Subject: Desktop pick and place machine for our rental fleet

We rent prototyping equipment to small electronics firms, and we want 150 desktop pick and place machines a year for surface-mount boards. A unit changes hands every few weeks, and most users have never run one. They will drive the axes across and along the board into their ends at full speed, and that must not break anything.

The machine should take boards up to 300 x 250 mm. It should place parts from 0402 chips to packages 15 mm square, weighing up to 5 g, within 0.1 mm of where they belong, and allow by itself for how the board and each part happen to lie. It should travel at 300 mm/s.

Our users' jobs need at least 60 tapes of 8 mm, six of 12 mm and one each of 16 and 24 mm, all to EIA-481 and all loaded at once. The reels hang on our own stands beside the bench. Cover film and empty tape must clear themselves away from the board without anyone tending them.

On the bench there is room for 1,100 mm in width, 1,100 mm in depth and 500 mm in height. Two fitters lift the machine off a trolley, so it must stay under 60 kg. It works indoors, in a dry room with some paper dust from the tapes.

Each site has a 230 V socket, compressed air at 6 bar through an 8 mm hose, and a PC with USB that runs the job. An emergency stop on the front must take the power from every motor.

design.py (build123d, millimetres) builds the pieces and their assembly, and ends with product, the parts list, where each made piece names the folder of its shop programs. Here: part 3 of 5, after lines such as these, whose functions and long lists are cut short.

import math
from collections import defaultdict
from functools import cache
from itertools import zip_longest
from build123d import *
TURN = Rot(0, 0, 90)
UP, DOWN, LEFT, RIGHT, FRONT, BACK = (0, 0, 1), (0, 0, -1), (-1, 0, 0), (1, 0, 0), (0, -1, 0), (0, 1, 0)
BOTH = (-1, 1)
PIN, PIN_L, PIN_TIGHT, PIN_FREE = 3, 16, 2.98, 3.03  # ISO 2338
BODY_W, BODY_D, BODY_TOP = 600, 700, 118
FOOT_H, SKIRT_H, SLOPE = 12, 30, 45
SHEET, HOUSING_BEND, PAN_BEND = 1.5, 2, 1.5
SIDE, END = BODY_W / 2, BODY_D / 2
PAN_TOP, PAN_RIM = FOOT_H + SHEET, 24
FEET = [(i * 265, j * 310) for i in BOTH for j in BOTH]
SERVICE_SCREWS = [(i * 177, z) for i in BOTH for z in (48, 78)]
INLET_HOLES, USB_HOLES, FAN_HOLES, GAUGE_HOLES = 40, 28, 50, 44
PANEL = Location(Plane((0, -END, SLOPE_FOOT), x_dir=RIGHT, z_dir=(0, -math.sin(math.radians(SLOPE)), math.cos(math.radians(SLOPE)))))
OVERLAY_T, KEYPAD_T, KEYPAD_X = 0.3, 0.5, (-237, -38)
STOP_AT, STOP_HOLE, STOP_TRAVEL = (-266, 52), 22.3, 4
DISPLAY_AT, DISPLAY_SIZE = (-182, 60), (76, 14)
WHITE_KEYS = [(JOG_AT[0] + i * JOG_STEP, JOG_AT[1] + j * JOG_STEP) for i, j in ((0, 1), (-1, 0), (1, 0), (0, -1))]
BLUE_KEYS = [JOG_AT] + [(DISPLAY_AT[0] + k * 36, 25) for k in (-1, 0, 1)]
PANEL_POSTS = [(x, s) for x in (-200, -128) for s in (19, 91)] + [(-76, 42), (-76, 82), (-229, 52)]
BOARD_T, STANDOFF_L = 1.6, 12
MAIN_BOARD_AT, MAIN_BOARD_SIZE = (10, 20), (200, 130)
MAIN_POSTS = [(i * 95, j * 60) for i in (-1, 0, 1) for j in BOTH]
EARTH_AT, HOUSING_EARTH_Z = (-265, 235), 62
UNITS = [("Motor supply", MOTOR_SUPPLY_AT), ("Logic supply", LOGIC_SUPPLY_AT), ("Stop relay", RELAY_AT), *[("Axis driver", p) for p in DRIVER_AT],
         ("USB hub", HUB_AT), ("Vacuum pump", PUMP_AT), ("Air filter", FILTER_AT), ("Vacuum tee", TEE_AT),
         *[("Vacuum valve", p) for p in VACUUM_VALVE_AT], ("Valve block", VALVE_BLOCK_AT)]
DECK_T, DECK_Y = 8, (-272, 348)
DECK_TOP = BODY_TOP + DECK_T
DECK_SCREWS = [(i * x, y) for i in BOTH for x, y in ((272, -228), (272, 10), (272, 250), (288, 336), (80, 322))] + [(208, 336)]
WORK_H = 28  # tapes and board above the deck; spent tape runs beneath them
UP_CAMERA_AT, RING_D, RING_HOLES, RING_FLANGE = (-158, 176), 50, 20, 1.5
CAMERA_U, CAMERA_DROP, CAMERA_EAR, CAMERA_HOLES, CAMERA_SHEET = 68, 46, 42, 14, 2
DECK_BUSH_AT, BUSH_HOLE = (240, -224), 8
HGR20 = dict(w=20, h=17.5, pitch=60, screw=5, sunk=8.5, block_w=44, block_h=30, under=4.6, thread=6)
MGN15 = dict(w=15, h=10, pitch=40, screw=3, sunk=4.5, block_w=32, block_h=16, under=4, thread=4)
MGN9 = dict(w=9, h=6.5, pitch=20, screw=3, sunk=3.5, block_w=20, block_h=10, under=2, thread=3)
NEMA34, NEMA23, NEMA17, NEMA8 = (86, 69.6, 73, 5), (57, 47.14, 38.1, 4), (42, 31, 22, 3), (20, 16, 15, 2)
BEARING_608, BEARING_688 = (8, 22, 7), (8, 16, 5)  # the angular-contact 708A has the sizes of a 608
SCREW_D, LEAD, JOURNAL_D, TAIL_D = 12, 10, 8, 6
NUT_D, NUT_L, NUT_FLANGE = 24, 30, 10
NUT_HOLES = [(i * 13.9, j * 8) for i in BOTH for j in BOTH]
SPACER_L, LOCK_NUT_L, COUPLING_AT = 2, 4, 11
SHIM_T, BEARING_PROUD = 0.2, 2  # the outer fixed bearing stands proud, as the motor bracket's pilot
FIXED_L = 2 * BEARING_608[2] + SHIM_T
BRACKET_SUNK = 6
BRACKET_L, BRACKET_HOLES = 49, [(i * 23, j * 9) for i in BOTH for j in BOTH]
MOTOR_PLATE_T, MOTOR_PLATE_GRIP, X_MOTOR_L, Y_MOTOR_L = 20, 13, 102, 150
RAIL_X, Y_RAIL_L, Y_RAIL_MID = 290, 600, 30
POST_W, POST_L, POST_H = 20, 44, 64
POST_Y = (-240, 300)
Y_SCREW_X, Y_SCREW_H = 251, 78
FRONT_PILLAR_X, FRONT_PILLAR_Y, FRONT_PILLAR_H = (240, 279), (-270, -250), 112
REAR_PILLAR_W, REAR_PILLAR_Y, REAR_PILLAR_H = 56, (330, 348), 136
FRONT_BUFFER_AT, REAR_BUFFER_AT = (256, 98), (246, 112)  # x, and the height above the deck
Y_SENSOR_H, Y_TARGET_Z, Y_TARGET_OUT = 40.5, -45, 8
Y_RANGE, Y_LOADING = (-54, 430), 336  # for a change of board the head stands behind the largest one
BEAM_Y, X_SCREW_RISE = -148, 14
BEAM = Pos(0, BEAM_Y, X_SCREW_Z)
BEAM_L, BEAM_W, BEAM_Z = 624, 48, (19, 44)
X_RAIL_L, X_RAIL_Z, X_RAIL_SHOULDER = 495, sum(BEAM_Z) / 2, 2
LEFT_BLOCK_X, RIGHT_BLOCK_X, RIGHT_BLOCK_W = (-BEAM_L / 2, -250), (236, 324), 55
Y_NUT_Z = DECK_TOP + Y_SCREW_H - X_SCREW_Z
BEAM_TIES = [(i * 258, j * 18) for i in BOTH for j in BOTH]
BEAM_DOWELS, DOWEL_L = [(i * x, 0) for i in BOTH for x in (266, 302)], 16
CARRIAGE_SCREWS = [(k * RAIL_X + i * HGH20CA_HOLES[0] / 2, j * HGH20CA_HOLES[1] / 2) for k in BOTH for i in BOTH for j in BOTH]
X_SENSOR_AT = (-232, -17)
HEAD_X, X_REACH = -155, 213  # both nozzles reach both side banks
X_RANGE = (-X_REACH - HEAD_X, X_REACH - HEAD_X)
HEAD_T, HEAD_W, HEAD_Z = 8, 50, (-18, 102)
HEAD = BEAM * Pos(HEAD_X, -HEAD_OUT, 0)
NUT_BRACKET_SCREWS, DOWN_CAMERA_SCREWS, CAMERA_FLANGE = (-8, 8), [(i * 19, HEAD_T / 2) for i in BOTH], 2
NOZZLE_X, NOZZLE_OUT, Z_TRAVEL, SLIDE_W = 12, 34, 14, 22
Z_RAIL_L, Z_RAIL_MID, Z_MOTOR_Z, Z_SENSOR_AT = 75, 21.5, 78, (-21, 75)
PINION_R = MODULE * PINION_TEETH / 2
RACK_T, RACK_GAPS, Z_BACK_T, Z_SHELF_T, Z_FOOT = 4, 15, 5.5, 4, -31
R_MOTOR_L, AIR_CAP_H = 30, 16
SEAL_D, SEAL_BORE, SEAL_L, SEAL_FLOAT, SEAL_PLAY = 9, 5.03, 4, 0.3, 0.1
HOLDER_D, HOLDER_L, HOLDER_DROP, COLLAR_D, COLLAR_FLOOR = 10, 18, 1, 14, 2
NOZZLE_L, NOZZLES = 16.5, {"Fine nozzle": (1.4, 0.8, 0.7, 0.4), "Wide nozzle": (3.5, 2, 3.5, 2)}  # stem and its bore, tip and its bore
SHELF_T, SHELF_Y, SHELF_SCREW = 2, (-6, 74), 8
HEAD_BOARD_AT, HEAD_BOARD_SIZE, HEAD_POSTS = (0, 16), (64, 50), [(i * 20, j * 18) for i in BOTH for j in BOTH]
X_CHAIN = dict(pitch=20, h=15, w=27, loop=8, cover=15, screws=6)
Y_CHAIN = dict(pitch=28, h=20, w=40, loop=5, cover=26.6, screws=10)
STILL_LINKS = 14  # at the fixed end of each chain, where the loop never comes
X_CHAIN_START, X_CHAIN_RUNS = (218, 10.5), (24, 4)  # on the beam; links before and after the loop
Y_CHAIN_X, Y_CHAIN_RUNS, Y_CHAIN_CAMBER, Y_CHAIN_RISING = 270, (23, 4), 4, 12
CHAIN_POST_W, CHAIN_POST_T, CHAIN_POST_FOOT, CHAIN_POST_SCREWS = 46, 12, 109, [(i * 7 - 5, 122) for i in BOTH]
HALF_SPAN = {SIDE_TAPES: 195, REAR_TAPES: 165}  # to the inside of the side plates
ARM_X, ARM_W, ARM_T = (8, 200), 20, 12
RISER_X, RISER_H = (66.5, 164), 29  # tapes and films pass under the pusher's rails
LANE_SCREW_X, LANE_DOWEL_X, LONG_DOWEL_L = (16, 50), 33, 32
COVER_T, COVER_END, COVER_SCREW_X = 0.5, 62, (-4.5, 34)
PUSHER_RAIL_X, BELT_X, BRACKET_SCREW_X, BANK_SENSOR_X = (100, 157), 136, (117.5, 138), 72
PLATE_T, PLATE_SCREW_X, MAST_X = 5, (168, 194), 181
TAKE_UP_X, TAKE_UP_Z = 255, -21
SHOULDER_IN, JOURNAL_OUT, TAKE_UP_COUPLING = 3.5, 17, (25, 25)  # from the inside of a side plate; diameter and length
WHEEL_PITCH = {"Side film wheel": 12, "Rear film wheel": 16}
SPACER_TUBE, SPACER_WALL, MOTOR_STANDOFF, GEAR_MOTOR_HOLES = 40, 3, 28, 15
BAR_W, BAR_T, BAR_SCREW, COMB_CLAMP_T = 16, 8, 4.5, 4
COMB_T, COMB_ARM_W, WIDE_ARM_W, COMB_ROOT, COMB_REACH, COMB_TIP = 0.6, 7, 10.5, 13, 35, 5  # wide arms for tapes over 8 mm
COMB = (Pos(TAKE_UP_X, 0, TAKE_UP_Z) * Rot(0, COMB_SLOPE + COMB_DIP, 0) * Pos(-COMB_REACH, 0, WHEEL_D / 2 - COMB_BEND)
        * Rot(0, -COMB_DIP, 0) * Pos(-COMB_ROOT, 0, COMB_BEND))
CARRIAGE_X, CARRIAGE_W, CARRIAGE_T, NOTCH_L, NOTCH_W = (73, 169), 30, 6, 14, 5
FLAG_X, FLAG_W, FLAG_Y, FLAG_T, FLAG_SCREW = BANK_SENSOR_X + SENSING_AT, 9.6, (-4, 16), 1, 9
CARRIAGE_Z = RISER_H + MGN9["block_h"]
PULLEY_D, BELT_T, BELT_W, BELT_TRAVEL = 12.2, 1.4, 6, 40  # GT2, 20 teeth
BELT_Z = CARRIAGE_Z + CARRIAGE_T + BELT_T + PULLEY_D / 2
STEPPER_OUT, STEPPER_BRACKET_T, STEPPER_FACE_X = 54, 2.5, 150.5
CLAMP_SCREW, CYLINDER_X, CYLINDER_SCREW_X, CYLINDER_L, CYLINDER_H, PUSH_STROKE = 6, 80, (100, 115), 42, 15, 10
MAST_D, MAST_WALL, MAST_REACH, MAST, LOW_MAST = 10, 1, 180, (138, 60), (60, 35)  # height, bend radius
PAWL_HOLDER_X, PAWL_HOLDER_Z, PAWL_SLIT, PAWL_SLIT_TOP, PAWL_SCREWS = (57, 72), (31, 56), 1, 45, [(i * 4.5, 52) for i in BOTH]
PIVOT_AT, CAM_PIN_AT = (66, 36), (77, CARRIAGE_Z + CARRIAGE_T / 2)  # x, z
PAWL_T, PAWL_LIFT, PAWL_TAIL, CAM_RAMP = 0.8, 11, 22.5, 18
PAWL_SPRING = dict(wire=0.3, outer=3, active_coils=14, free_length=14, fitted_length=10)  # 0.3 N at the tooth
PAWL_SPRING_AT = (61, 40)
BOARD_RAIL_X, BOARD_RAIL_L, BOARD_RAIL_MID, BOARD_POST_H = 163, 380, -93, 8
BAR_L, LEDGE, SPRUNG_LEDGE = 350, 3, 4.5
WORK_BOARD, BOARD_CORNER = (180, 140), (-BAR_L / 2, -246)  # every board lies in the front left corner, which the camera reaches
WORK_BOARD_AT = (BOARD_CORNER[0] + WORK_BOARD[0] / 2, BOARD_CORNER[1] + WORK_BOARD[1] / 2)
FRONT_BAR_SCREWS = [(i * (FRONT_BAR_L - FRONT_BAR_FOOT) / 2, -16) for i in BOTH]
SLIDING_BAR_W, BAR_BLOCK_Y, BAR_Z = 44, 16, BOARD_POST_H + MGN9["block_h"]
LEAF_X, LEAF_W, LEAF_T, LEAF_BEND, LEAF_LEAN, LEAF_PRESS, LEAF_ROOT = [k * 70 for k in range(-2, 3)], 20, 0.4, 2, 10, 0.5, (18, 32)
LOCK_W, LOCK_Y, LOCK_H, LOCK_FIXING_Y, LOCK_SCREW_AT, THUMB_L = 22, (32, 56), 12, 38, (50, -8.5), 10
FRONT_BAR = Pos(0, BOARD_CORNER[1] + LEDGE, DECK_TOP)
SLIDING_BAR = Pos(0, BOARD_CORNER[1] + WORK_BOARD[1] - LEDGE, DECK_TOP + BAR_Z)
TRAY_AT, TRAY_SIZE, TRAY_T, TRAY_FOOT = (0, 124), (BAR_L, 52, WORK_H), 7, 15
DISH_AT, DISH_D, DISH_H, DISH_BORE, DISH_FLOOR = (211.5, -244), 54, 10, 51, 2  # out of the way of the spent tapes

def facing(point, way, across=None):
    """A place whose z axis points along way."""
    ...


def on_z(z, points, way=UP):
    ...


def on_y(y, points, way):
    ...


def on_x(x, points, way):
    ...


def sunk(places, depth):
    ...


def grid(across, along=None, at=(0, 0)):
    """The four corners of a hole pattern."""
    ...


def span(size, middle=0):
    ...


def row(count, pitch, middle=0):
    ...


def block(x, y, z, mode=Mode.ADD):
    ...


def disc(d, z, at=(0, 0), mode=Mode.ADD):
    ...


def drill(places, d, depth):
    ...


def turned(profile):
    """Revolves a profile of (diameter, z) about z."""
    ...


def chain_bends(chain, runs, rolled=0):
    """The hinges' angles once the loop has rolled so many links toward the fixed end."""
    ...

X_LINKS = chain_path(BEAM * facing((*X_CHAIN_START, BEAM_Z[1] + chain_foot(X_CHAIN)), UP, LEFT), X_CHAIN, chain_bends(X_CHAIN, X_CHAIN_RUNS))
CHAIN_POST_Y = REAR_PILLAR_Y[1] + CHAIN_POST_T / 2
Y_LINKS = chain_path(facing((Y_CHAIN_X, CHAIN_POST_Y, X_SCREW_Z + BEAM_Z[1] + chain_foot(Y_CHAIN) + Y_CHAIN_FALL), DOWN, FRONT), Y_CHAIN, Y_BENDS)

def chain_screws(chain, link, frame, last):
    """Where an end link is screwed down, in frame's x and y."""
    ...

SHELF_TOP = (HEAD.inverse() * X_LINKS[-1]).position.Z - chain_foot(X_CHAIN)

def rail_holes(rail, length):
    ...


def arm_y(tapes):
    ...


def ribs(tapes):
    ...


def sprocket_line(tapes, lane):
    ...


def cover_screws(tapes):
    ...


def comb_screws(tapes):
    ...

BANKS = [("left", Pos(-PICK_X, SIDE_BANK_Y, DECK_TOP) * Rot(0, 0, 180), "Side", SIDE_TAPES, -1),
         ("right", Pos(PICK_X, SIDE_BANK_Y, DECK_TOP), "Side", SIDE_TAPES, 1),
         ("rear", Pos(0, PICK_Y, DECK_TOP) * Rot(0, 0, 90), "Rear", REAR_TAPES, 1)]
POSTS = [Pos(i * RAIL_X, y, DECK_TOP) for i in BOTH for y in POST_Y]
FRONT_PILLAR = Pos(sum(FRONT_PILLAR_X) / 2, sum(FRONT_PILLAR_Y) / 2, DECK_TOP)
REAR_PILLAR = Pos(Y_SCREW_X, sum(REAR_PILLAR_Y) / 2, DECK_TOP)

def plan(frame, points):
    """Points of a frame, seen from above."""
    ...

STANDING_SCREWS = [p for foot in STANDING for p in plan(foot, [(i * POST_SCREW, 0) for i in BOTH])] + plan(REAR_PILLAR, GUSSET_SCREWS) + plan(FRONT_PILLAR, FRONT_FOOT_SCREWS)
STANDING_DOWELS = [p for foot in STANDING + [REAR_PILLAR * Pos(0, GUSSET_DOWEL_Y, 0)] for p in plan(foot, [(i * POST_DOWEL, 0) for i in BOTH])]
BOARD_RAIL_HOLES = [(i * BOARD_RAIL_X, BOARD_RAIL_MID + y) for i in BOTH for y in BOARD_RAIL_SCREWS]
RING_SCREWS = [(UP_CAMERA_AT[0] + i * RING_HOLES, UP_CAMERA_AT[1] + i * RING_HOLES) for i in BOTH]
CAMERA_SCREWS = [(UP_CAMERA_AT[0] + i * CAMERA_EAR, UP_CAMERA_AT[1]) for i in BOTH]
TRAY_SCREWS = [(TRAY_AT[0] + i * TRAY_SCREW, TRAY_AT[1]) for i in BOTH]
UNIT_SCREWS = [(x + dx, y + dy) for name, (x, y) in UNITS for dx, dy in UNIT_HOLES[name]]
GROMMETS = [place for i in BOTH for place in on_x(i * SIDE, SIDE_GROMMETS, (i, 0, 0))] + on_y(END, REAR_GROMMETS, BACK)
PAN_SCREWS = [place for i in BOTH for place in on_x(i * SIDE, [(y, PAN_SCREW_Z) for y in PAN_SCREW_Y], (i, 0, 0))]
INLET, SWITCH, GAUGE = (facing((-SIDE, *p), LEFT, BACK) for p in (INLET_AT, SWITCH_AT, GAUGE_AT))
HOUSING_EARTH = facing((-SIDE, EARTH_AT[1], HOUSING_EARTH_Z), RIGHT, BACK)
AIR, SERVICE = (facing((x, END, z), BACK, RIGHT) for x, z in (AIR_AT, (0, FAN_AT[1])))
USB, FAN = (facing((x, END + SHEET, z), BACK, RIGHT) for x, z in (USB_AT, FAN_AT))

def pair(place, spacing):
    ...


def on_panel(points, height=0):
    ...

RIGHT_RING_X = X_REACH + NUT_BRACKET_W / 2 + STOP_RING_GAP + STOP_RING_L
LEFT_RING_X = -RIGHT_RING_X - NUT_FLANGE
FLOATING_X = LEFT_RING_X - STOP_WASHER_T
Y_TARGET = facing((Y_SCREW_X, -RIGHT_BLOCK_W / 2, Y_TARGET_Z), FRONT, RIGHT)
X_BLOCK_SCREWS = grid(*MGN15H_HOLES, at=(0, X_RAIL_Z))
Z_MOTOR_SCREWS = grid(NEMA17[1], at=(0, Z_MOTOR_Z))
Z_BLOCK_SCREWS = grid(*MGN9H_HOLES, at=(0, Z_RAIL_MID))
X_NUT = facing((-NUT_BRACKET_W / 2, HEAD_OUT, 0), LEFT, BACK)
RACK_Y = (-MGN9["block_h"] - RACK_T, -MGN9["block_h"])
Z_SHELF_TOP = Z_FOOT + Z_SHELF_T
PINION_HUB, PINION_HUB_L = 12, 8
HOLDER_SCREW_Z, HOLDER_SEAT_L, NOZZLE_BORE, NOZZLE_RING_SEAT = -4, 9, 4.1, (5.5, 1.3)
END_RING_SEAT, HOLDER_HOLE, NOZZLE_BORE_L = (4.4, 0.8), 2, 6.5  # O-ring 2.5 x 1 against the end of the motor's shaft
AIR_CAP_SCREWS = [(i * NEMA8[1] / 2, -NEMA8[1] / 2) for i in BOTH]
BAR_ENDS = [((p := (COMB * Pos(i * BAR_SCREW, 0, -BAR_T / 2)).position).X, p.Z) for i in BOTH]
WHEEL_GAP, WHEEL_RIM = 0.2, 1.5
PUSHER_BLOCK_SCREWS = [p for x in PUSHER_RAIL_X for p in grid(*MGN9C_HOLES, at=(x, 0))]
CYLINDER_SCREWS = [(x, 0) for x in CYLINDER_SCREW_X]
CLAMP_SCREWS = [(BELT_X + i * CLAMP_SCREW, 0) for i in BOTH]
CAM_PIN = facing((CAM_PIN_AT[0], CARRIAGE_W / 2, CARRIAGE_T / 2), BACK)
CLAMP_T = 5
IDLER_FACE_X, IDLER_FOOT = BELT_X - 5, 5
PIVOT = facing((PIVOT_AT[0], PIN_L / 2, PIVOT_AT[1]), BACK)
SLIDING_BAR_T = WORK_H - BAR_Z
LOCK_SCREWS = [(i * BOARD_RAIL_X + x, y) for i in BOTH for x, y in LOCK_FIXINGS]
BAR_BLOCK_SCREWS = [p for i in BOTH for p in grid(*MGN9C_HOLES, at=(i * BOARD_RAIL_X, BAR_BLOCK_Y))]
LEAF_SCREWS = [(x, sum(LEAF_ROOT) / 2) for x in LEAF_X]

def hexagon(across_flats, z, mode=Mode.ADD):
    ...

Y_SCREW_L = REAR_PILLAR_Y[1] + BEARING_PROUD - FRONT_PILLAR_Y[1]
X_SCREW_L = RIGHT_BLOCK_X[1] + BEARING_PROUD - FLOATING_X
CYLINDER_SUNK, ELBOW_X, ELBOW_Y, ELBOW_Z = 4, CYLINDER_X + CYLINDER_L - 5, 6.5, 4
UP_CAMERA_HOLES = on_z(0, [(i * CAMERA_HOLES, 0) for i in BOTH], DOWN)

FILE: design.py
@cache
def make_rocker_switch():
    with BuildPart() as switch:
        block(span(19), span(12.7), (-11, 0))
        block(span(7.8), span(4.8), (-17.1, -11))
        block(span(21), span(15), (0, 2))
        with BuildSketch(Plane.XZ):
            Polygon((-8.3, 2), (8.3, 2), (8.3, 5.1), (-8.3, 3.1), align=None)
        extrude(amount=5, both=True)
    return switch.part


@cache
def make_switch_boot():
    with BuildPart() as boot:
        block(span(21), span(14.7), (-27, -4))
        block(span(18), span(12), (-26, -4), Mode.SUBTRACT)
        block(span(8), span(3), (-27, -26), Mode.SUBTRACT)
    return boot.part


INLET_BODY, INLET_DEPTH, INLET_CORES, BOOT_Z, BOOT_GRIP = (27, 31), 30, [(7, 0), (-7, 0), (0, -8)], (-50, -18), 1.6


@cache
def make_inlet_boot():
    """Shuts in the inlet's terminals, which a finger could otherwise reach through the grommet above."""
    with BuildPart() as boot:
        block(span(INLET_BODY[0] + 3), span(INLET_BODY[1] + 3), BOOT_Z)
        block(span(INLET_BODY[0] - BOOT_GRIP), span(INLET_BODY[1] - BOOT_GRIP), (BOOT_Z[0] + 2, BOOT_Z[1]), Mode.SUBTRACT)
        drill(on_z(BOOT_Z[0], INLET_CORES, DOWN), 3.2, 2)
    return boot.part


@cache
def make_air_inlet():
    with BuildPart() as union:
        disc(14, (-22, 16))
        hexagon(17, (0, 5))
        disc(8, (-2, 16), mode=Mode.SUBTRACT)
        disc(6, (-22, 16), mode=Mode.SUBTRACT)
    return union.part


@cache
def make_fan():
    with BuildPart() as fan:
        with BuildSketch():
            RectangleRounded(60, 60, 4)
            Circle(28, mode=Mode.SUBTRACT)
            Circle(13)
            with PolarLocations(20, 7):
                Rectangle(18, 3, rotation=15)
            with Locations(*grid(FAN_HOLES)):
                Circle(2, mode=Mode.SUBTRACT)
        extrude(amount=-20)
    return fan.part


@cache
def make_stop_switch():
    with BuildPart() as switch:
        disc(22, (-16, 0))
        disc(20, (-44, -16))
        disc(29, (0, 7))
        disc(14.1, (-12, 7), mode=Mode.SUBTRACT)
    return switch.part


@cache
def make_stop_cap():
    with BuildPart() as cap:
        turned([(0, STOP_TRAVEL - 12), (14, STOP_TRAVEL - 12), (14, 7 + STOP_TRAVEL), (33, 7 + STOP_TRAVEL), (34, 18), (30, 22), (16, 24), (0, 24.5)])
    return cap.part


@cache
def make_key():
    with BuildPart() as key:
        block(span(12), span(12), (0, 4))
        turned([(0, 4), (9.6, 4), (9.6, 14), (8, 15), (0, 15)])
    return key.part


@cache
def make_display():
    with BuildPart() as display:
        block(span(DISPLAY_SIZE[0]), span(DISPLAY_SIZE[1]), (0, STANDOFF_L))
    return display.part


@cache
def make_work_board():
    with BuildPart() as board:
        block(span(WORK_BOARD[0]), span(WORK_BOARD[1]), (0, BOARD_T))
    return board.part


# ---------------------------------------------------------------- where each copy goes, in the order of assembly

at, bodies = defaultdict(list), defaultdict(list, frame=[])
order, groups, joins, joints, couples, loops, drives, stops, bends, followers, springs = ([] for _ in range(11))
HERE = Location()
SCREW_KINDS = {"Cap": "ISO4762", "Button": "ISO7380", "Pan": "ISO7045", "Countersunk": "ISO10642", "Set": "ISO4026"}


class Bench:
    """Places copies in the coordinates of one frame, on one body, and notes the steps that put them in."""

    def __init__(self, frame, body="frame", steps=order):
        self.frame, self.body, self.steps = frame, body, steps

    def on(self, frame=HERE, body=None):
        return Bench(self.frame * frame, body or self.body, self.steps)

    def aside(self, name):
        groups.append({"group": name, "steps": []})
        return Bench(self.frame, self.body, groups[-1]["steps"])

    def point(self, p):
        return [round(v, 3) for v in (TURN * self.frame * Pos(*p)).position]

    def way(self, d):
        return [round(v, 5) + 0 for v in (TURN * self.frame * Pos(*d)).position - (TURN * self.frame).position]

    def copy(self, piece, place=HERE, body=None):
        at[piece].append(TURN * self.frame * place)
        bodies[body or self.body].append(f"{piece}-{len(at[piece])}")
        return f"{piece}-{len(at[piece])}"

    def step(self, names, way=UP, travel=40):
        self.steps.append({"put": list(names), "from": self.way(way), "travel": travel})
        return names

    def put(self, piece, place=HERE, way=UP, travel=40, body=None):
        return self.step([self.copy(piece, place, body)], way, travel)[0]

    def each(self, piece, places, travel=20, sign=1):
        """Copies that each go in along their own z axis."""
        together, names = defaultdict(list), []
        for place in places:
            names.append(self.copy(piece, place))
            together[tuple(round(v, 5) for v in Plane(place).z_dir * sign)].append(names[-1])
        for way, some in together.items():
            self.step(some, way, travel)
        return names

    def screws(self, kind, places):
        head, size = kind.split()
        return self.each(f"{head} screw {size}", places, int(size.split("x")[1]) + 1)

    def unit(self, fixed, moving, body, place=HERE, way=UP, travel=40, slid=0):
        """The fixed and the moving part of one bought unit."""
        return self.step([self.copy(fixed, place), self.copy(moving, place * Pos(0, slid, 0), body)], way, travel)

    def lay(self, piece, place, how, body=None):
        self.steps.append({"put": [self.copy(piece, place, body)], "in_place": how})
        return self.steps[-1]["put"][0]

    def via(self, *corners):
        """Corners of a cable's way."""
        return [(self.body, Vector(self.point(p)), None) for p in corners]

    def aim(self, point, way):
        """A point that a cable passes in a set direction."""
        return [(self.body, Vector(self.point(point)), Vector(self.way(way)).normalized())]

    def joint(self, name, kind, moves, point, axis, span_=None, **more):
        joints.append({"name": name, "type": kind, "on": self.body, "moves": moves, "at": self.point(point), "axis": self.way(axis),
                       **({"range": [round(v, 2) for v in span_]} if span_ else {}), **more})


def join(names, other, how):
    joins.extend([name, other, how] for name in ([names] if isinstance(names, str) else names))


def drive(joint, by, rated, peak, speed):
    drives.append({"joint": joint, "by": by, "rated": rated, "peak": peak, "speed": speed})


def earth_stud(bench, sheet):
    join(bench.put("Earth stud", travel=20), sheet, "press")
    bench.put("Earth washer", Pos(0, 0, SHEET), travel=20)
    bench.put("Earth nut", Pos(0, 0, SHEET + 0.8), travel=20)


# Set screws, and all screws on the beam, head and pushers, go in with thread locker
FLIP = Rot(180, 0, 0)
machine = Bench(HERE)

# Floor pan with the supplies, drivers, air and main board
pan = machine.put("Floor pan", Pos(0, 0, FOOT_H))
join(machine.each("Clinch nut M5", on_z(PAN_TOP, FEET), 5), pan, "press")
join(machine.each("Clinch nut M4", [place * FLIP for place in sunk(PAN_SCREWS, 2 * SHEET)], 5), pan, "press")
join(machine.each("Standoff", on_z(FOOT_H, plan(Pos(*MAIN_BOARD_AT), MAIN_POSTS))), pan, "press")
earth_stud(machine.on(Pos(*EARTH_AT, FOOT_H)), pan)
for name, (x, y) in UNITS:
    machine.put(name, Pos(x, y, PAN_TOP))
machine.screws("Button M4x6", on_z(FOOT_H, UNIT_SCREWS, DOWN))
machine.each("Foot", on_z(FOOT_H, FEET), sign=-1)
machine.screws("Button M5x10", on_z(FOOT_H - 5, FEET, DOWN))
MAIN_BOARD = Pos(*MAIN_BOARD_AT, FOOT_H + STANDOFF_L)
machine.put("Main board", MAIN_BOARD)
machine.on(MAIN_BOARD).screws("Pan M3x6", on_z(BOARD_T, MAIN_POSTS))

# Housing with the control panel and the sockets
panel = machine.aside("panel").on(PANEL * Pos(0, 0, -STANDOFF_L - BOARD_T))
panel_board = panel.put("Panel board")
join(panel.each("White key", on_z(BOARD_T, WHITE_KEYS)) + panel.each("Blue key", on_z(BOARD_T, BLUE_KEYS)), panel_board, "solder")
join(panel.put("Display", Pos(*DISPLAY_AT, BOARD_T)), panel_board, "solder")
case = machine.aside("housing")
housing = case.put("Housing")
join(case.each("Clinch nut M5", on_z(BODY_TOP - SHEET, DECK_SCREWS, DOWN), 5), housing, "press")
join(case.each("Clinch nut M4", on_y(END - SHEET, SERVICE_SCREWS, FRONT), 5), housing, "press")
join(case.each("Standoff", [place * FLIP for place in on_panel(PANEL_POSTS)], sign=-1), housing, "press")
earth_stud(case.on(HOUSING_EARTH), housing)
front = case.on(PANEL)
overlay = front.put("Overlay")
join(overlay, housing, "glue")
join(front.put("Keypad", Pos(0, 0, OVERLAY_T)), overlay, "glue")
front.step(["@panel"], DOWN, 20)
front.screws("Pan M3x6", on_z(-STANDOFF_L - BOARD_T, PANEL_POSTS, DOWN))
stop_button = front.unit("Stop switch", "Stop cap", "stop cap", Pos(*STOP_AT, OVERLAY_T), UP, 50)
front.put("Stop nut", Pos(*STOP_AT, -SHEET) * FLIP, DOWN, 45)
front.joint("stop button", "slide", "stop cap", (*STOP_AT, 0), DOWN, (0, STOP_TRAVEL), holds_by=stop_button)


def panel_socket(bench, name, place, holes):
    socket_ = bench.on(place).put(name, way=DOWN, travel=15)
    bench.screws("Button M3x6", pair(place, holes))
    return socket_


mains_inlet = panel_socket(case, "Mains inlet", INLET, INLET_HOLES)
join(case.on(INLET).put("Inlet boot", way=DOWN, travel=20), mains_inlet, "press")
panel_socket(case, "Air regulator", GAUGE, GAUGE_HOLES)
mains_switch = case.on(SWITCH).put("Mains switch", travel=20)
join(mains_switch, housing, "snap")
join(case.on(SWITCH).put("Switch boot", way=DOWN, travel=20), mains_switch, "press")
case.each("Air inlet", [AIR], 25)
case.each("Air inlet nut", [AIR * Pos(0, 0, -SHEET) * FLIP], 25)
join(case.each("Grommet", GROMMETS, 8), housing, "snap")
machine.step(["@housing"], UP, 110)
machine.screws("Button M4x6", PAN_SCREWS)

# Beam on its two ball screws
X_SCREW = facing((RIGHT_BLOCK_X[1] + BEARING_PROUD, 0, 0), RIGHT, BACK)
Y_SCREW = facing((Y_SCREW_X, REAR_PILLAR_Y[1] + BEARING_PROUD, DECK_TOP + Y_SCREW_H), BACK, RIGHT)
Y_NUT = facing((Y_SCREW_X, RIGHT_BLOCK_W / 2, Y_NUT_Z), BACK, UP)
motor_end = machine.aside("right end block").on(BEAM, "beam")
right_block = motor_end.put("Right end block")
join(motor_end.each("Buffer ring", [facing((RIGHT_RING_X, 0, 0), LEFT)], 10), right_block, "glue")
aside = machine.aside("beam")
beam, head = aside.on(BEAM, "beam"), aside.on(HEAD, "head")


def bearing(bench, size, z, shaft, body, way=UP, travel=40):
    outer, inner = bench.unit(f"Bearing {size} outer", f"Bearing {size} inner", body, Pos(0, 0, z), way, travel)
    join(inner, shaft, "press")  # a push fit on an h6 journal, on which the ring can shift along
    return outer


def lock_screw(bench, shaft, body, holder):
    """The fixed end of a ball screw, with its bearings back to back. The shim is picked so that the bracket nips the outer rings; two nuts, locked together, take up the play."""
    join(bearing(bench, 708, -FIXED_L, shaft, body), holder, "press")
    bench.put("Bearing shim", Pos(0, 0, BEARING_608[2] - FIXED_L))
    join(bearing(bench, 708, -BEARING_608[2], shaft, body), holder, "press")
    bench.put("Bearing spacer", body=body)
    for z in (SPACER_L, SPACER_L + LOCK_NUT_L):
        bench.put("Lock nut", Pos(0, 0, z), body=body)


x_screw, x_nut = beam.step([beam.copy("X screw", X_SCREW, "x screw"), head.copy("X nut", X_NUT)])
head.put("Nut bracket", way=RIGHT, travel=540)
head.on(X_NUT).screws("Cap M4x16", on_z(NUT_FLANGE, NUT_HOLES))
beam.step(["@right end block"], RIGHT, 125)
lock_screw(beam.on(X_SCREW), x_screw, "x screw", right_block)
left_ring = beam.put("Buffer ring", facing((LEFT_RING_X, 0, 0), RIGHT), LEFT, 25)
stop_washer = beam.put("Buffer washer", facing((FLOATING_X, 0, 0), RIGHT), LEFT, 15)
join(left_ring, stop_washer, "glue")
floating = bearing(beam.on(X_SCREW), 608, -X_SCREW_L - BEARING_608[2], x_screw, "x screw", DOWN)
left_block = beam.put("Left end block", way=LEFT)
join(floating, left_block, "press")
join([stop_washer, left_ring], left_block, "glue")
for end_block, points in ((left_block, BEAM_DOWELS[:2]), (right_block, BEAM_DOWELS[2:])):
    join(beam.each("Dowel", on_z(BEAM_Z[0] - DOWEL_L / 2, points), 10), end_block, "press")
beam_bar = beam.put("Beam")
beam.screws("Cap M5x25", on_z(BEAM_Z[1] - 8.5, BEAM_TIES))
X_RAIL = facing((0, -BEAM_W / 2, X_RAIL_Z), FRONT, DOWN)
beam.put("X rail", X_RAIL, FRONT)
beam.on(X_RAIL).screws("Cap M3x12", on_z(MGN15["h"] - MGN15["sunk"], [(0, y) for y in rail_holes(MGN15, X_RAIL_L)]))
beam.put("X carriage", X_RAIL * Pos(0, HEAD_X, 0), LEFT, 130, "head")

def home_switch(bench, place, spacer=0, piece="Home switch"):
    if spacer:
        bench.each(f"Switch spacer {spacer}", sunk([place], spacer), 10)
    bench.each(piece, [place], 10)
    bench.screws("Cap M3x16" if spacer > 1 else "Cap M3x10", [place * Pos(0, 0, 5)])


# Steel passes each home switch at 1 mm: the Z motor's stator on X, a screw's head on Y, the rack's wing on Z, a flag on each pusher
SWITCH_SPACER, Z_SPACER = 4, 1
X_SENSOR = facing((*X_SENSOR_AT, BEAM_Z[1] + SWITCH_SPACER), UP, FRONT)
Y_SENSOR = facing((Y_SCREW_X, FRONT_PILLAR_Y[1] + SWITCH_SPACER, DECK_TOP + Y_SENSOR_H), BACK, LEFT)
home_switch(beam, X_SENSOR, SWITCH_SPACER)
join(beam.each("Cable clip", [facing((x, BEAM_W / 2, X_RAIL_Z), BACK, RIGHT) for x in row(3, 210, -65)], 8), beam_bar, "glue")
beam.each("Target spacer", [Y_TARGET], 10)
beam.screws("Cap M4x16", [Y_TARGET * Pos(0, 0, Y_TARGET_OUT)])
y_screw, y_nut = aside.step([aside.copy("Y screw", Y_SCREW, "y screw"), beam.copy("Y nut", Y_NUT)], BACK, 170)
beam.on(Y_NUT).screws("Button M4x16", on_z(NUT_FLANGE, NUT_HOLES))
rear_pillar = aside.put("Rear pillar", REAR_PILLAR, BACK, 60)
lock_screw(aside.on(Y_SCREW), y_screw, "y screw", rear_pillar)  # with the screw's bare front end on the anvil
floating = bearing(aside.on(Y_SCREW), 688, -Y_SCREW_L - BEARING_688[2], y_screw, "y screw", DOWN)
front_pillar = aside.put("Front pillar", FRONT_PILLAR, FRONT)
join(floating, front_pillar, "press")
home_switch(aside, Y_SENSOR, SWITCH_SPACER, piece="End-sensing home switch")
aside.each("Tall bumper", [facing((x, y, DECK_TOP + z), way) for (x, z), y, way in ((FRONT_BUFFER_AT, FRONT_PILLAR_Y[1], BACK), (REAR_BUFFER_AT, REAR_PILLAR_Y[0], FRONT))], 12)

# The outrigger of each bank: the take-up between its two arms, and the pusher's carriage on its rails
TAKE_UP = facing((TAKE_UP_X, 0, TAKE_UP_Z), BACK, RIGHT)
FILLERS = {4: "Wheel spacer 4", 28: "Wheel spacer 28", 12: "Side film wheel"}


def wheel_stack(tapes):
    """What sits on a take-up shaft. Each wheel is in line with its lane, its flange beside the sprocket holes; a 24 mm film has a second wheel."""
    stack, reached, end = [], 3 - HALF_SPAN[tapes], HALF_SPAN[tapes] - 3
    for rib, width in zip_longest(ribs(tapes) + [end], tapes):
        if gap := rib - reached:
            stack.append((FILLERS[gap], Pos(0, 0, rib) * FLIP))
            reached = rib
        if width:
            wheel = "Side film wheel" if width == 8 else "Rear film wheel"
            stack.append((wheel, Pos(0, 0, rib + WHEEL_GAP / 2)))
            reached += WHEEL_PITCH[wheel]
    return stack


def take_up(bank, name, size, tapes, hand):
    half, body = HALF_SPAN[tapes], f"{name} take-up"
    axle = bank.on(TAKE_UP, body)
    shaft = axle.put(f"{size} take-up shaft")
    stacked = [axle.put(piece, place, travel=half + 35 - place.position.Z) for piece, place in wheel_stack(tapes)]
    join([copy for copy in stacked if "film wheel" in copy], shaft, "press")
    for j in BOTH:
        end = bank.on(facing((TAKE_UP_X, j * half, TAKE_UP_Z), (0, j, 0), RIGHT))
        end.put("Shaft collar", FLIP, body=body)
        outer = bearing(end, 688, 0, shaft, body)
        join(outer, bank.put("Side plate", Pos(0, j * (half + PLATE_T / 2), 0), (0, j, 0)), "press")
        if j < 0:
            bank.put(f"{size} comb bar", COMB)
        bank.screws("Cap M3x12", on_y(j * (half + PLATE_T), BAR_ENDS, (0, j, 0)))
        bank.put("Bank arm", Pos(0, j * arm_y(tapes), 0), (0, j, 0))
        bank.screws("Button M4x16", on_y(j * half, [(x, ARM_T / 2) for x in PLATE_SCREW_X], (0, -j, 0)))
        coupling = end.put("Take-up coupling", Pos(0, 0, PLATE_T + (MOTOR_STANDOFF - TAKE_UP_COUPLING[1]) / 2), body=body)
        end.put("Motor spacer", Pos(0, 0, PLATE_T) * Rot(0, 0, 90 + 90 * j))
        motor, torque = ("Long gear motor", 1.5) if j != hand and size == "Side" else ("Gear motor", 1)
        by = end.unit(motor, f"{motor} shaft", body, Pos(0, 0, PLATE_T + MOTOR_STANDOFF) * FLIP)
        join([shaft, by[1]], coupling, "clamp")
        end.screws("Button M4x40", on_z(0, grid(2 * GEAR_MOTOR_HOLES), DOWN))
        if j != hand:
            drive(f"{name} take-up", by, torque, 2 * torque, 180)  # the motor at the other end drives the same shaft too
    bank.on(COMB).put(f"{size} film comb")
    bank.on(COMB).put(f"{size} comb clamp", Pos(0, 0, COMB_T))
    bank.on(COMB).screws("Button M3x12", on_z(COMB_T + COMB_CLAMP_T, comb_screws(tapes)))
    bank.joint(f"{name} take-up", "hinge", body, (TAKE_UP_X, 0, TAKE_UP_Z), BACK)


PARKED_LANE = {"left": 0, "right": -1, "rear": -1}
cam_pins = {}


def outrigger(name, place, size, tapes, hand):
    bank, ends = machine.aside(f"{name} outrigger").on(place), [j * arm_y(tapes) for j in BOTH]
    parked = sprocket_line(tapes, PARKED_LANE[name])
    pusher = bank.on(Pos(0, parked, CARRIAGE_Z), f"{name} pusher")
    take_up(bank, name, size, tapes, hand)
    home_switch(bank, Pos(BANK_SENSOR_X, hand * ends[1], RISER_H) * Rot(0, 0, -90))
    for x in PUSHER_RAIL_X:
        bank.unit(f"{size} pusher rail", f"{size} pusher slider", pusher.body, Pos(x, 0, RISER_H), slid=parked)
    bank.screws("Cap M3x10", on_z(RISER_H + MGN9["h"] - MGN9["sunk"], [(x, y) for x in PUSHER_RAIL_X for y in ends]))
    carriage_ = pusher.put("Pusher carriage")
    cam_pins[name], = pusher.each("Cam pin", sunk([CAM_PIN], CARRIAGE_W), 35)
    join(cam_pins[name], carriage_, "press")
    pusher.screws("Cap M3x5", on_z(CARRIAGE_T - 3.5, PUSHER_BLOCK_SCREWS))
    pusher.put("Home flag", Pos(FLAG_X, hand * FLAG_SCREW, -FLAG_T) * Rot(0, 0, 90 - 90 * hand), LEFT, 15)
    pusher.screws("Button M3x5", on_z(-FLAG_T, [(FLAG_X, hand * FLAG_SCREW)], DOWN))


for bank_row in BANKS:
    outrigger(*bank_row)


def pawl_unit(name, place, tapes):
    """The pawl in its holder; its spring keeps its tail against the carriage's pin."""
    unit = machine.aside(f"{name} pawl").on(place * Pos(0, sprocket_line(tapes, PARKED_LANE[name]), 0), f"{name} pawl")
    pivot, (x, z) = (PIVOT_AT[0], 0, PIVOT_AT[1]), PAWL_SPRING_AT
    holder = unit.put("Pawl holder")
    spring = unit.put("Pawl spring", Pos(x, 0, z), DOWN, 20)
    pawl = unit.put("Pawl", Pos(pivot) * Rot(0, PAWL_LIFT, 0), DOWN, 15, f"{name} tooth")
    join(unit.each("Pawl pin", sunk([PIVOT], PIN_L)), holder, "press")
    unit.joint(f"{name} tooth", "hinge", f"{name} tooth", pivot, FRONT, (0, PAWL_LIFT))
    followers.append({"joint": f"{name} tooth", "between": [pawl, cam_pins[name]], "toward": 1})
    springs.append({"copy": spring, "from": [f"{name} tooth", unit.point((x, 0, z))], "to": [unit.body, unit.point((x, 0, z + PAWL_SPRING["fitted_length"]))]})


for name, place, _, tapes, _ in BANKS:
    pawl_unit(name, place, tapes)

sprung = machine.aside("sliding bar").on(SLIDING_BAR, "board bar")
sliding_bar, board_spring = sprung.put("Sliding bar"), sprung.put("Board spring", Pos(0, 0, -LEAF_T), DOWN, 15)
sprung.screws("Button M3x5", on_z(-LEAF_T, LEAF_SCREWS, DOWN))

# Deck with the banks
top = machine.aside("deck")
deck = top.put("Deck", Pos(0, 0, BODY_TOP))
join(top.put("Deck bush", Pos(*DECK_BUSH_AT, DECK_TOP) * FLIP, travel=10), deck, "press")


def tape_bank(name, place, size, tapes, hand):
    bank, ends = top.on(place), [j * arm_y(tapes) for j in BOTH]
    parked, reach = sprocket_line(tapes, PARKED_LANE[name]), arm_y(tapes) - CARRIAGE_W / 2 - 6
    pusher = bank.on(Pos(0, parked, CARRIAGE_Z), f"{name} pusher")
    join(bank.each("Long dowel", on_z(WORK_H - 1 - LONG_DOWEL_L, [(LANE_DOWEL_X, y) for y in ends]), 10), deck, "press")
    bank.step([f"@{name} outrigger"], UP, 70)
    bank.put(f"{size} lane block", Pos(0, 0, ARM_T))
    bank.screws("Button M5x35", on_z(WORK_H, [(x, y) for x in LANE_SCREW_X for y in ends]))
    bank.steps.append({"put": [bank.copy(f"{size} tape cover", Pos(0, 0, WORK_H))], "path": [bank.way((-4, 0, 0)), bank.way((0, 0, 40))]})
    bank.screws("Pan M2x4", on_z(WORK_H + COVER_T, cover_screws(tapes)))
    # Belt drive
    bank.put("Stepper bracket" if hand > 0 else "Left stepper bracket", Pos(0, hand * ends[1], RISER_H))
    bank.screws("Button M3x10", on_z(RISER_H + STEPPER_BRACKET_T, [(x, hand * ends[1]) for x in BRACKET_SCREW_X]))
    motor_y = hand * (ends[1] + STEPPER_OUT)
    motor = bank.on(facing((STEPPER_FACE_X, motor_y, BELT_Z), LEFT, FRONT))
    by = motor.unit("Stepper", "Stepper shaft", f"{name} pulley", way=DOWN, travel=30)
    motor.screws("Cap M3x6", on_z(STEPPER_BRACKET_T, grid(NEMA17[1])))
    wheel = bank.on(facing((BELT_X, motor_y, BELT_Z), RIGHT, BACK), f"{name} pulley")
    pulley = wheel.put("Pulley", way=DOWN, travel=25)
    wheel.screws("Set M3x6", [facing((0, 8, 7.5), BACK)])
    bank.put("Idler post", Pos(0, -hand * ends[1], RISER_H))
    bank.screws("Button M3x12", on_z(RISER_H + IDLER_FOOT, [(x, -hand * ends[1]) for x in BRACKET_SCREW_X]))
    far = bank.on(facing((BELT_X, -hand * ends[1], BELT_Z), RIGHT, BACK))
    _, idler = far.unit("Idler sleeve", "Idler", f"{name} idler", travel=15)
    far.screws("Button M5x20", [Pos(0, 0, 5)])
    belt = bank.lay(f"{size} belt", Pos(BELT_X, hand * STEPPER_OUT / 2, BELT_Z), "wound")  # an endless belt, looped over both pulleys
    clamp = pusher.copy("Belt clamp", Pos(BELT_X, 0, CARRIAGE_T))
    pusher.steps.append({"put": [clamp], "path": [pusher.way((0, 0, 2)), pusher.way((30, 0, 0))]})
    pusher.screws("Cap M3x10", on_z(CARRIAGE_T + CLAMP_T, CLAMP_SCREWS))
    # Air cylinder and pawl
    cylinder = pusher.unit("Cylinder", "Cylinder rods", f"{name} pawl", Pos(0, 0, CARRIAGE_T))
    pusher.screws("Cap M3x16", on_z(CARRIAGE_T + CYLINDER_H - CYLINDER_SUNK, CYLINDER_SCREWS))
    bank.step([f"@{name} pawl"], LEFT, 25)
    bank.on(Pos(0, parked, 0), f"{name} pawl").screws("Button M3x20", on_x(PAWL_HOLDER_X[0], PAWL_SCREWS, LEFT))
    # Hose mast; the right one is low, to pass under the X motor
    height, _ = LOW_MAST if name == "right" else MAST
    foot = bank.on(Pos(MAST_X, hand * ends[1], 0) * Rot(0, 0, -90 * hand))
    tube = foot.put("Low mast" if name == "right" else "Mast", travel=15)
    foot.screws("Set M4x5", [facing((-ARM_W / 2, 0, ARM_T / 2), LEFT)])
    join(foot.each("Mast sleeve", [facing((MAST_REACH, 0, height), RIGHT)]) + foot.each("Mast bush", [HERE], 8, -1), tube, "press")
    bank.joint(f"{name} pusher", "slide", pusher.body, (BELT_X, parked, CARRIAGE_Z), BACK, (-reach - parked, reach - parked))
    bank.joint(f"{name} pulley", "hinge", f"{name} pulley", (BELT_X, motor_y, BELT_Z), RIGHT)
    bank.joint(f"{name} idler", "hinge", f"{name} idler", (BELT_X, -hand * ends[1], BELT_Z), RIGHT)
    pusher.joint(f"{name} push", "slide", f"{name} pawl", (CYLINDER_X, 0, CARRIAGE_T + CYLINDER_H / 2), LEFT, (0, PUSH_STROKE))
    couples.append({"follows": f"{name} pulley", "drive": f"{name} pusher", "ratio": 360 / BELT_TRAVEL, "between": [clamp, pulley], "belt": belt})
    couples.append({"follows": f"{name} idler", "drive": f"{name} pulley", "between": [pulley, idler], "belt": belt})
    drive(f"{name} pusher", by, 30, 40, 300)
    drive(f"{name} push", cylinder, 28, 33, 150)


for bank_row in BANKS:
    tape_bank(*bank_row)

# Board holder, chip tray and reject dish
bar = top.on(SLIDING_BAR, "board bar")
top.each("Board rail post", on_z(DECK_TOP, BOARD_RAIL_HOLES), 10)
board_rails, rail_clamps, thumb_screws = [], [], []
for i in BOTH:
    board_rails.append(top.unit("Board rail", "Board slider", bar.body, Pos(i * BOARD_RAIL_X, BOARD_RAIL_MID, DECK_TOP + BOARD_POST_H), UP, 25,
                                SLIDING_BAR.position.Y + BAR_BLOCK_Y - BOARD_RAIL_MID)[0])
    rail_clamps.append(bar.put("Rail clamp", Pos(i * BOARD_RAIL_X, 0, 0), travel=25))
    thumb_screws += bar.each("Thumb screw", on_x(i * (BOARD_RAIL_X - MGN9["w"] / 2 - THUMB_L), [LOCK_SCREW_AT], (-i, 0, 0)))
top.screws("Cap M3x16", on_z(DECK_TOP + BOARD_POST_H + MGN9["h"] - MGN9["sunk"], BOARD_RAIL_HOLES))
bar.step(["@sliding bar"], UP, 15)
bar.screws("Cap M3x8", on_z(SLIDING_BAR_T - 4.5, BAR_BLOCK_SCREWS))
bar.screws("Cap M3x10", on_z(SLIDING_BAR_T - 4.5, LOCK_SCREWS))
front_bar = top.put("Front bar", FRONT_BAR, travel=20)
top.on(FRONT_BAR).screws("Cap M4x25", on_z(WORK_H - 9, FRONT_BAR_SCREWS))
tray = top.put("Chip tray", Pos(*TRAY_AT, DECK_TOP))
top.screws("Cap M4x25", on_z(DECK_TOP + TRAY_SIZE[2] - 9, TRAY_SCREWS))
top.put("Reject dish", Pos(*DISH_AT, DECK_TOP))
top.screws("Button M4x8", on_z(DECK_TOP + DISH_FLOOR, [DISH_AT]))

# Y rails, beam and upward camera
join(top.each("Dowel", on_z(DECK_TOP - DECK_T, STANDING_DOWELS), 10), deck, "press")
top.each("Rail post", POSTS)
top.screws("Countersunk M5x20", on_z(BODY_TOP, STANDING_SCREWS[:2 * len(POSTS)], DOWN))
for i in BOTH:
    guide = top.on(Pos(i * RAIL_X, Y_RAIL_MID, DECK_TOP + POST_H))
    slider = [Pos(0, BEAM_Y - Y_RAIL_MID, 0) * Rot(0, 0, turn) for turn in (0, 180)]
    y_rail = guide.copy("Y rail")
    nipple = guide.copy("Grease nipple", slider[0] * facing((0, -38.75, 23), FRONT, RIGHT), "beam")
    guide.step([y_rail, guide.copy("Y carriage", slider[0], "beam"), nipple, *[guide.copy(piece, place, "beam") for piece in ("Y end cap", "Y wiper") for place in slider]])
    guide.screws("Cap M5x20", on_z(HGR20["h"] - HGR20["sunk"], [(0, y - Y_RAIL_MID) for y in POST_Y]))
    for y in rail_holes(HGR20, Y_RAIL_L):
        if abs(y + Y_RAIL_MID - BEAM_Y) > 45:
            join(guide.put("Rail plug", Pos(0, y, HGR20["h"] - 2.5), travel=5), y_rail, "press")
top.step(["@beam"], UP, 120)
top.on(BEAM, "beam").screws("Cap M5x55", on_z(BEAM_Z[1] - 8.5, CARRIAGE_SCREWS))
top.screws("Countersunk M5x20", on_z(BODY_TOP, STANDING_SCREWS[2 * len(POSTS):], DOWN))
top.put("Ring light", Pos(*UP_CAMERA_AT, BODY_TOP), DOWN, 15)
top.screws("Button M3x8", on_z(BODY_TOP - RING_FLANGE, RING_SCREWS, DOWN))
under = top.on(Pos(*UP_CAMERA_AT, BODY_TOP - CAMERA_DROP))
under.put("Camera bracket", way=DOWN)
top.screws("Button M3x8", on_z(BODY_TOP - CAMERA_SHEET, CAMERA_SCREWS, DOWN))
under.put("Up camera", Pos(0, 0, CAMERA_SHEET), BACK)
under.screws("Button M3x6", UP_CAMERA_HOLES)
machine.step(["@deck"], UP, 60)
machine.screws("Countersunk M5x12", on_z(DECK_TOP, DECK_SCREWS))

# X and Y motors
beam, head = machine.on(BEAM, "beam"), machine.on(HEAD, "head")
BRACKET_TOP = BRACKET_L - BEARING_PROUD
end = beam.on(X_SCREW)
end.put("Motor bracket", Pos(0, 0, -BEARING_PROUD))
end.screws("Cap M4x50", on_z(BRACKET_TOP - BRACKET_SUNK, BRACKET_HOLES))
coupling = end.put("X coupling", Pos(0, 0, COUPLING_AT), body="x screw")
X_MOTOR = X_SCREW * Pos(0, 0, BRACKET_TOP) * Rot(0, 180, 0)
x_motor = beam.on(X_MOTOR).unit("X motor", "X motor shaft", "x screw", way=DOWN)
beam.on(X_MOTOR).screws("Cap M4x12", on_z(-5, grid(NEMA23[1]), DOWN))
join([x_screw, x_motor[1]], coupling, "clamp")
end = machine.on(Y_SCREW)
end.put("Motor bracket", Pos(0, 0, -BEARING_PROUD))
coupling = end.put("Y coupling", Pos(0, 0, COUPLING_AT), body="y screw")
end.put("Motor plate", Pos(0, 0, BRACKET_TOP))
end.screws("Cap M4x70", on_z(BRACKET_TOP + MOTOR_PLATE_GRIP, BRACKET_HOLES))
Y_MOTOR = Y_SCREW * Pos(0, 0, BRACKET_TOP + MOTOR_PLATE_T) * Rot(0, 180, 0)
y_motor = machine.on(Y_MOTOR).unit("Y motor", "Y motor shaft", "y screw", way=DOWN)
machine.on(Y_MOTOR).screws("Cap M5x20", on_z(-10, grid(NEMA34[1]), DOWN))
join([y_screw, y_motor[1]], coupling, "clamp")
machine.joint("y", "slide", "beam", (RAIL_X, BEAM_Y, DECK_TOP + POST_H + HGR20["h"]), BACK, Y_RANGE)
machine.on(Y_SCREW).joint("y screw", "hinge", "y screw", (0, 0, -7), UP)
beam.joint("x", "slide", "head", (HEAD_X, -BEAM_W / 2, X_RAIL_Z), RIGHT, X_RANGE)
beam.on(X_SCREW).joint("x screw", "hinge", "x screw", (0, 0, -7), UP)
couples.append({"follows": "y screw", "drive": "y", "ratio": -360 / LEAD, "between": [y_screw, y_nut], "unit": True})
couples.append({"follows": "x screw", "drive": "x", "ratio": -360 / LEAD, "between": [x_screw, x_nut], "unit": True})
# Through a lead of 10 at 90%: 0.6 and 0.45 N m at 1,800 rpm, and the drivers trip at 1.2 N m. The 708A bearings bear 4.7 kN at rest, a stall 2.5 kN
drive("y", y_motor, 340, 680, 300)
drive("x", x_motor, 250, 680, 300)

# Head
plate = head.aside("head plate")
plate.put("Head plate")
plate.put("Down camera", Pos(0, HEAD_T / 2, HEAD_Z[0]), DOWN, 10)
plate.screws("Cap M3x8", on_z(HEAD_Z[0] - CAMERA_FLANGE, DOWN_CAMERA_SCREWS, DOWN))
head.step(["@head plate"], FRONT)
head.screws("Cap M3x8", on_y(3.5, X_BLOCK_SCREWS, FRONT))
head.screws("Cap M4x12", on_y(4.5, [(0, z) for z in NUT_BRACKET_SCREWS], FRONT))
z_motor = head.unit("Stepper", "Stepper shaft", "pinion", facing((0, HEAD_T, Z_MOTOR_Z), FRONT, RIGHT), BACK, 30)
head.screws("Cap M3x8", on_y(3.5, Z_MOTOR_SCREWS, FRONT))
Z_SENSOR = facing((Z_SENSOR_AT[0], -Z_SPACER, Z_SENSOR_AT[1]), FRONT, LEFT)
home_switch(head, Z_SENSOR, Z_SPACER)
wheel = head.on(facing((0, RACK_Y[1] + 1, Z_MOTOR_Z), FRONT, RIGHT), "pinion")
pinion = wheel.put("Pinion")
wheel.screws("Set M3x4", [facing((0, PINION_HUB / 2, -PINION_HUB_L / 2), BACK)])
head.joint("pinion", "hinge", "pinion", (0, 0, Z_MOTOR_Z), FRONT)
HOLDER_Z = Z_FOOT - HOLDER_DROP
NOZZLE_Z = HOLDER_Z - HOLDER_L - COLLAR_FLOOR
AIR_CAP_Z = Z_SHELF_TOP + R_MOTOR_L
racks, tools, flows = [], [], []
for n, (i, nozzle_size) in enumerate(zip(BOTH, NOZZLES), 1):
    slide = machine.aside(f"slide {n}").on(HEAD * Pos(i * NOZZLE_X, 0, 0), f"slide {n}")
    spindle = slide.on(Pos(0, -NOZZLE_OUT, 0), f"nozzle {n}")
    holder = spindle.put("Nozzle holder", Pos(0, 0, HOLDER_Z))
    grip = spindle.put("Nozzle ring", Pos(0, 0, HOLDER_Z - HOLDER_L + NOZZLE_RING_SEAT[1] / 2), DOWN)
    join(spindle.put("Nozzle collar", Pos(0, 0, NOZZLE_Z), DOWN), holder, "press")
    join(spindle.put("Shaft end ring", Pos(0, 0, HOLDER_Z - HOLDER_SEAT_L - END_RING_SEAT[1] / 2)), holder, "press")
    r_motor = slide.unit("R motor", "R motor shaft", spindle.body, facing((0, -NOZZLE_OUT, Z_SHELF_TOP), DOWN, RIGHT))
    spindle.screws("Set M3x5", [facing((0, -COLLAR_D / 2, HOLDER_Z + HOLDER_SCREW_Z), FRONT)])
    slide.put("Z bracket", way=DOWN, travel=100)
    slide.screws("Cap M2x8", on_z(Z_FOOT, grid(NEMA8[1], at=(0, -NOZZLE_OUT)), DOWN))
    nozzle = spindle.put(nozzle_size, Pos(0, 0, NOZZLE_Z), DOWN)
    join([nozzle, holder], grip, "press")  # the O-ring's friction: nozzles are pulled out by hand to change them
    guide = head.on(facing((i * NOZZLE_X, 0, Z_RAIL_MID), FRONT, RIGHT))
    guide.unit("Z rail", "Z carriage", slide.body)
    guide.screws("Cap M3x8", on_z(MGN9["h"] - MGN9["sunk"], [(0, y) for y in rail_holes(MGN9, Z_RAIL_L)[::3]]))
    slide = head.on(Pos(i * NOZZLE_X, 0, 0), slide.body)
    racks.append(slide.put("Rack", Pos(0, sum(RACK_Y) / 2, 0) * Rot(0, 0, 90 + 90 * i), FRONT))
    slide.step([f"@slide {n}"], FRONT)
    slide.screws("Cap M3x12", on_y(RACK_Y[0] - Z_BACK_T, Z_BLOCK_SCREWS, FRONT))
    cap = slide.on(Pos(0, -NOZZLE_OUT, AIR_CAP_Z))
    cap.put("Shaft seal", Pos(0, 0, SEAL_PLAY), travel=10)
    cap.put("Air cap", travel=10)
    cap.screws("Cap M2x20", on_z(AIR_CAP_H, AIR_CAP_SCREWS))
    cap.put("Air fitting", Pos(0, 0, AIR_CAP_H), travel=10)
    # The last 2.5 mm of the stroke go into a tape's pocket or into the nozzle's sprung tip, which is drawn rigid
    head.joint(f"z{n}", "slide", slide.body, (i * NOZZLE_X, -5, Z_RAIL_MID), UP, (-Z_TRAVEL, Z_TRAVEL))
    slide.joint(f"r{n}", "hinge", spindle.body, (0, -NOZZLE_OUT, Z_SHELF_TOP), UP, (-180, 180))
    drive(f"r{n}", r_motor, 0.01, 0.018, 720)
    tools.append({"on": nozzle, "at": slide.point((0, -NOZZLE_OUT, NOZZLE_Z - NOZZLE_L)), "payload_kg": 0.005})  # with a wide nozzle, which holds 0.22 N
    flows.append({"of": "air", "bar": 0.8, "bore": 0.7, "in": spindle.point((0, 0, NOZZLE_Z - NOZZLE_L + 1)), "out": cap.point((0, 0, AIR_CAP_H + 11))})  # vacuum
# One pinion between both racks: as one nozzle goes down, the other goes up
couples.append({"follows": "pinion", "drive": "z1", "ratio": round(-math.degrees(1 / PINION_R), 4), "between": [pinion, racks[0]]})
couples.append({"follows": "z2", "drive": "pinion", "ratio": round(math.radians(PINION_R), 6), "between": [racks[1], pinion]})
drive("z1", z_motor, 20, 35, 200)
shelf = machine.aside("shelf").on(HEAD * Pos(0, 0, HEAD_Z[1]), "head")
head_shelf = shelf.put("Head shelf")
join(shelf.each("Standoff", on_z(0, plan(Pos(*HEAD_BOARD_AT), HEAD_POSTS)), sign=-1), head_shelf, "press")
join(shelf.each("Clinch nut M3", on_z(SHELF_TOP - HEAD_Z[1] - SHELF_T, chain_screws(X_CHAIN, X_LINKS[-1], HEAD, True), DOWN), 5), head_shelf, "press")
head.step(["@shelf"], UP, 10)
head.screws("Button M3x8", on_z(HEAD_Z[1] + SHELF_T, [(i * SHELF_SCREW, HEAD_T / 2) for i in BOTH]))
HEAD_BOARD = Pos(*HEAD_BOARD_AT, HEAD_Z[1] + STANDOFF_L)
head.put("Head board", HEAD_BOARD)
head.on(HEAD_BOARD).screws("Pan M3x6", on_z(BOARD_T, HEAD_POSTS))

machine.put("Chain post", Pos(Y_CHAIN_X, CHAIN_POST_Y, DECK_TOP + CHAIN_POST_FOOT))
machine.screws("Cap M5x20", on_y(CHAIN_POST_Y + CHAIN_POST_T / 2, [(Y_CHAIN_X + x, DECK_TOP + z) for x, z in CHAIN_POST_SCREWS], BACK))


def lay_chain(axis, chain, runs, places, fixed, moving, foot):
    """Returns a bench on each link."""
    last, turn = len(places) - 1, 180 / chain["loop"]
    links = [machine.on(place, fixed if k < STILL_LINKS else moving if k == last else f"{axis} link {k}") for k, place in enumerate(places)]
    for link, end, x, side in ((links[0], "fixed", 0, foot), (links[last], "moving", chain["pitch"], -foot)):
        link.put(f"{axis.upper()} chain {end} end", way=(0, 0, -side), travel=10)
        link.screws("Button M3x8", on_z(side * (chain["h"] / 2 - 1.5), [(x, i * chain["screws"]) for i in BOTH], (0, 0, -side)))
    for k, bent in enumerate(chain_bends(chain, runs)[STILL_LINKS - 1:-1], STILL_LINKS):
        links[k].lay(f"{axis.upper()} chain link", HERE, "opened")  # its cheeks spring over the pins of the link before
        links[k - 1].joint(f"{axis} link {k}", "hinge", links[k].body, (chain["pitch"], 0, 0), FRONT, (-2 - bent, turn + 8 - bent), limp=True)
    loops.append({"between": [links[last - 1].body, moving], "at": links[last].point((0, 0, 0)), "axis": links[last].way(FRONT)})
    return links


def chain_pose(axis, chain, runs, travel):
    """The hinges that roll the loop along; the first and the last two find their own angles."""
    rest, now = chain_bends(chain, runs), chain_bends(chain, runs, travel / 2 / chain["pitch"])
    return {f"{axis} link {k}": round(now[k - 1] - rest[k - 1], 2) for k in range(STILL_LINKS + 1, len(rest) - 2)}


x_links = lay_chain("x", X_CHAIN, X_CHAIN_RUNS, X_LINKS, "beam", "head", -1)
y_links = lay_chain("y", Y_CHAIN, Y_CHAIN_RUNS, Y_LINKS, "frame", "beam", 1)

# The service cover shuts the base once the cameras and the ring light are plugged in
lid = machine.aside("service cover")
lid.put("Service cover")
panel_socket(lid, "USB socket", USB, USB_HOLES)
lid.on(FAN).put("Fan", Pos(0, 0, -SHEET), DOWN, 10)
lid.on(FAN).screws("Button M4x10", on_z(0, grid(FAN_HOLES)))
order.append({"put": ["@service cover"], "path": [machine.way(move) for move in ((0, 30, 0), (0, 0, -35), (0, 160, 0))]})  # under the rear take-up
machine.screws("Button M4x6", on_y(END + SHEET, SERVICE_SCREWS, BACK))

# The board being placed lies on the ledges of both bars. With the beam at the rear, it is pushed against the leaves and dropped into the front rebate
work_board = machine.put("Work board", Pos(*WORK_BOARD_AT, DECK_TOP + WORK_H - BOARD_T), travel=5, body="work board")
bends.append([board_spring, work_board])
BAR_RANGE = (2 * LEDGE - WORK_BOARD[1], TRAY_AT[1] - TRAY_SIZE[1] / 2 - SLIDING_BAR.position.Y - LOCK_Y[1])
machine.joint("work board", "slide", "work board", (*WORK_BOARD_AT, DECK_TOP + WORK_H), UP, (0, 8), loose=True,
              after={"y": Y_LOADING, **chain_pose("y", Y_CHAIN, Y_CHAIN_RUNS, Y_LOADING)})
machine.joint("board bar", "slide", bar.body, (BOARD_RAIL_X, SLIDING_BAR.position.Y, DECK_TOP + BAR_Z - 5), BACK, BAR_RANGE, holds_by=[thumb_screws[0], board_rails[0]])

stops.extend({"joint": "board bar", "at": end, "between": pair_} for end, pair_ in zip(BAR_RANGE, ([sliding_bar, front_bar], [rail_clamps[0], tray])))
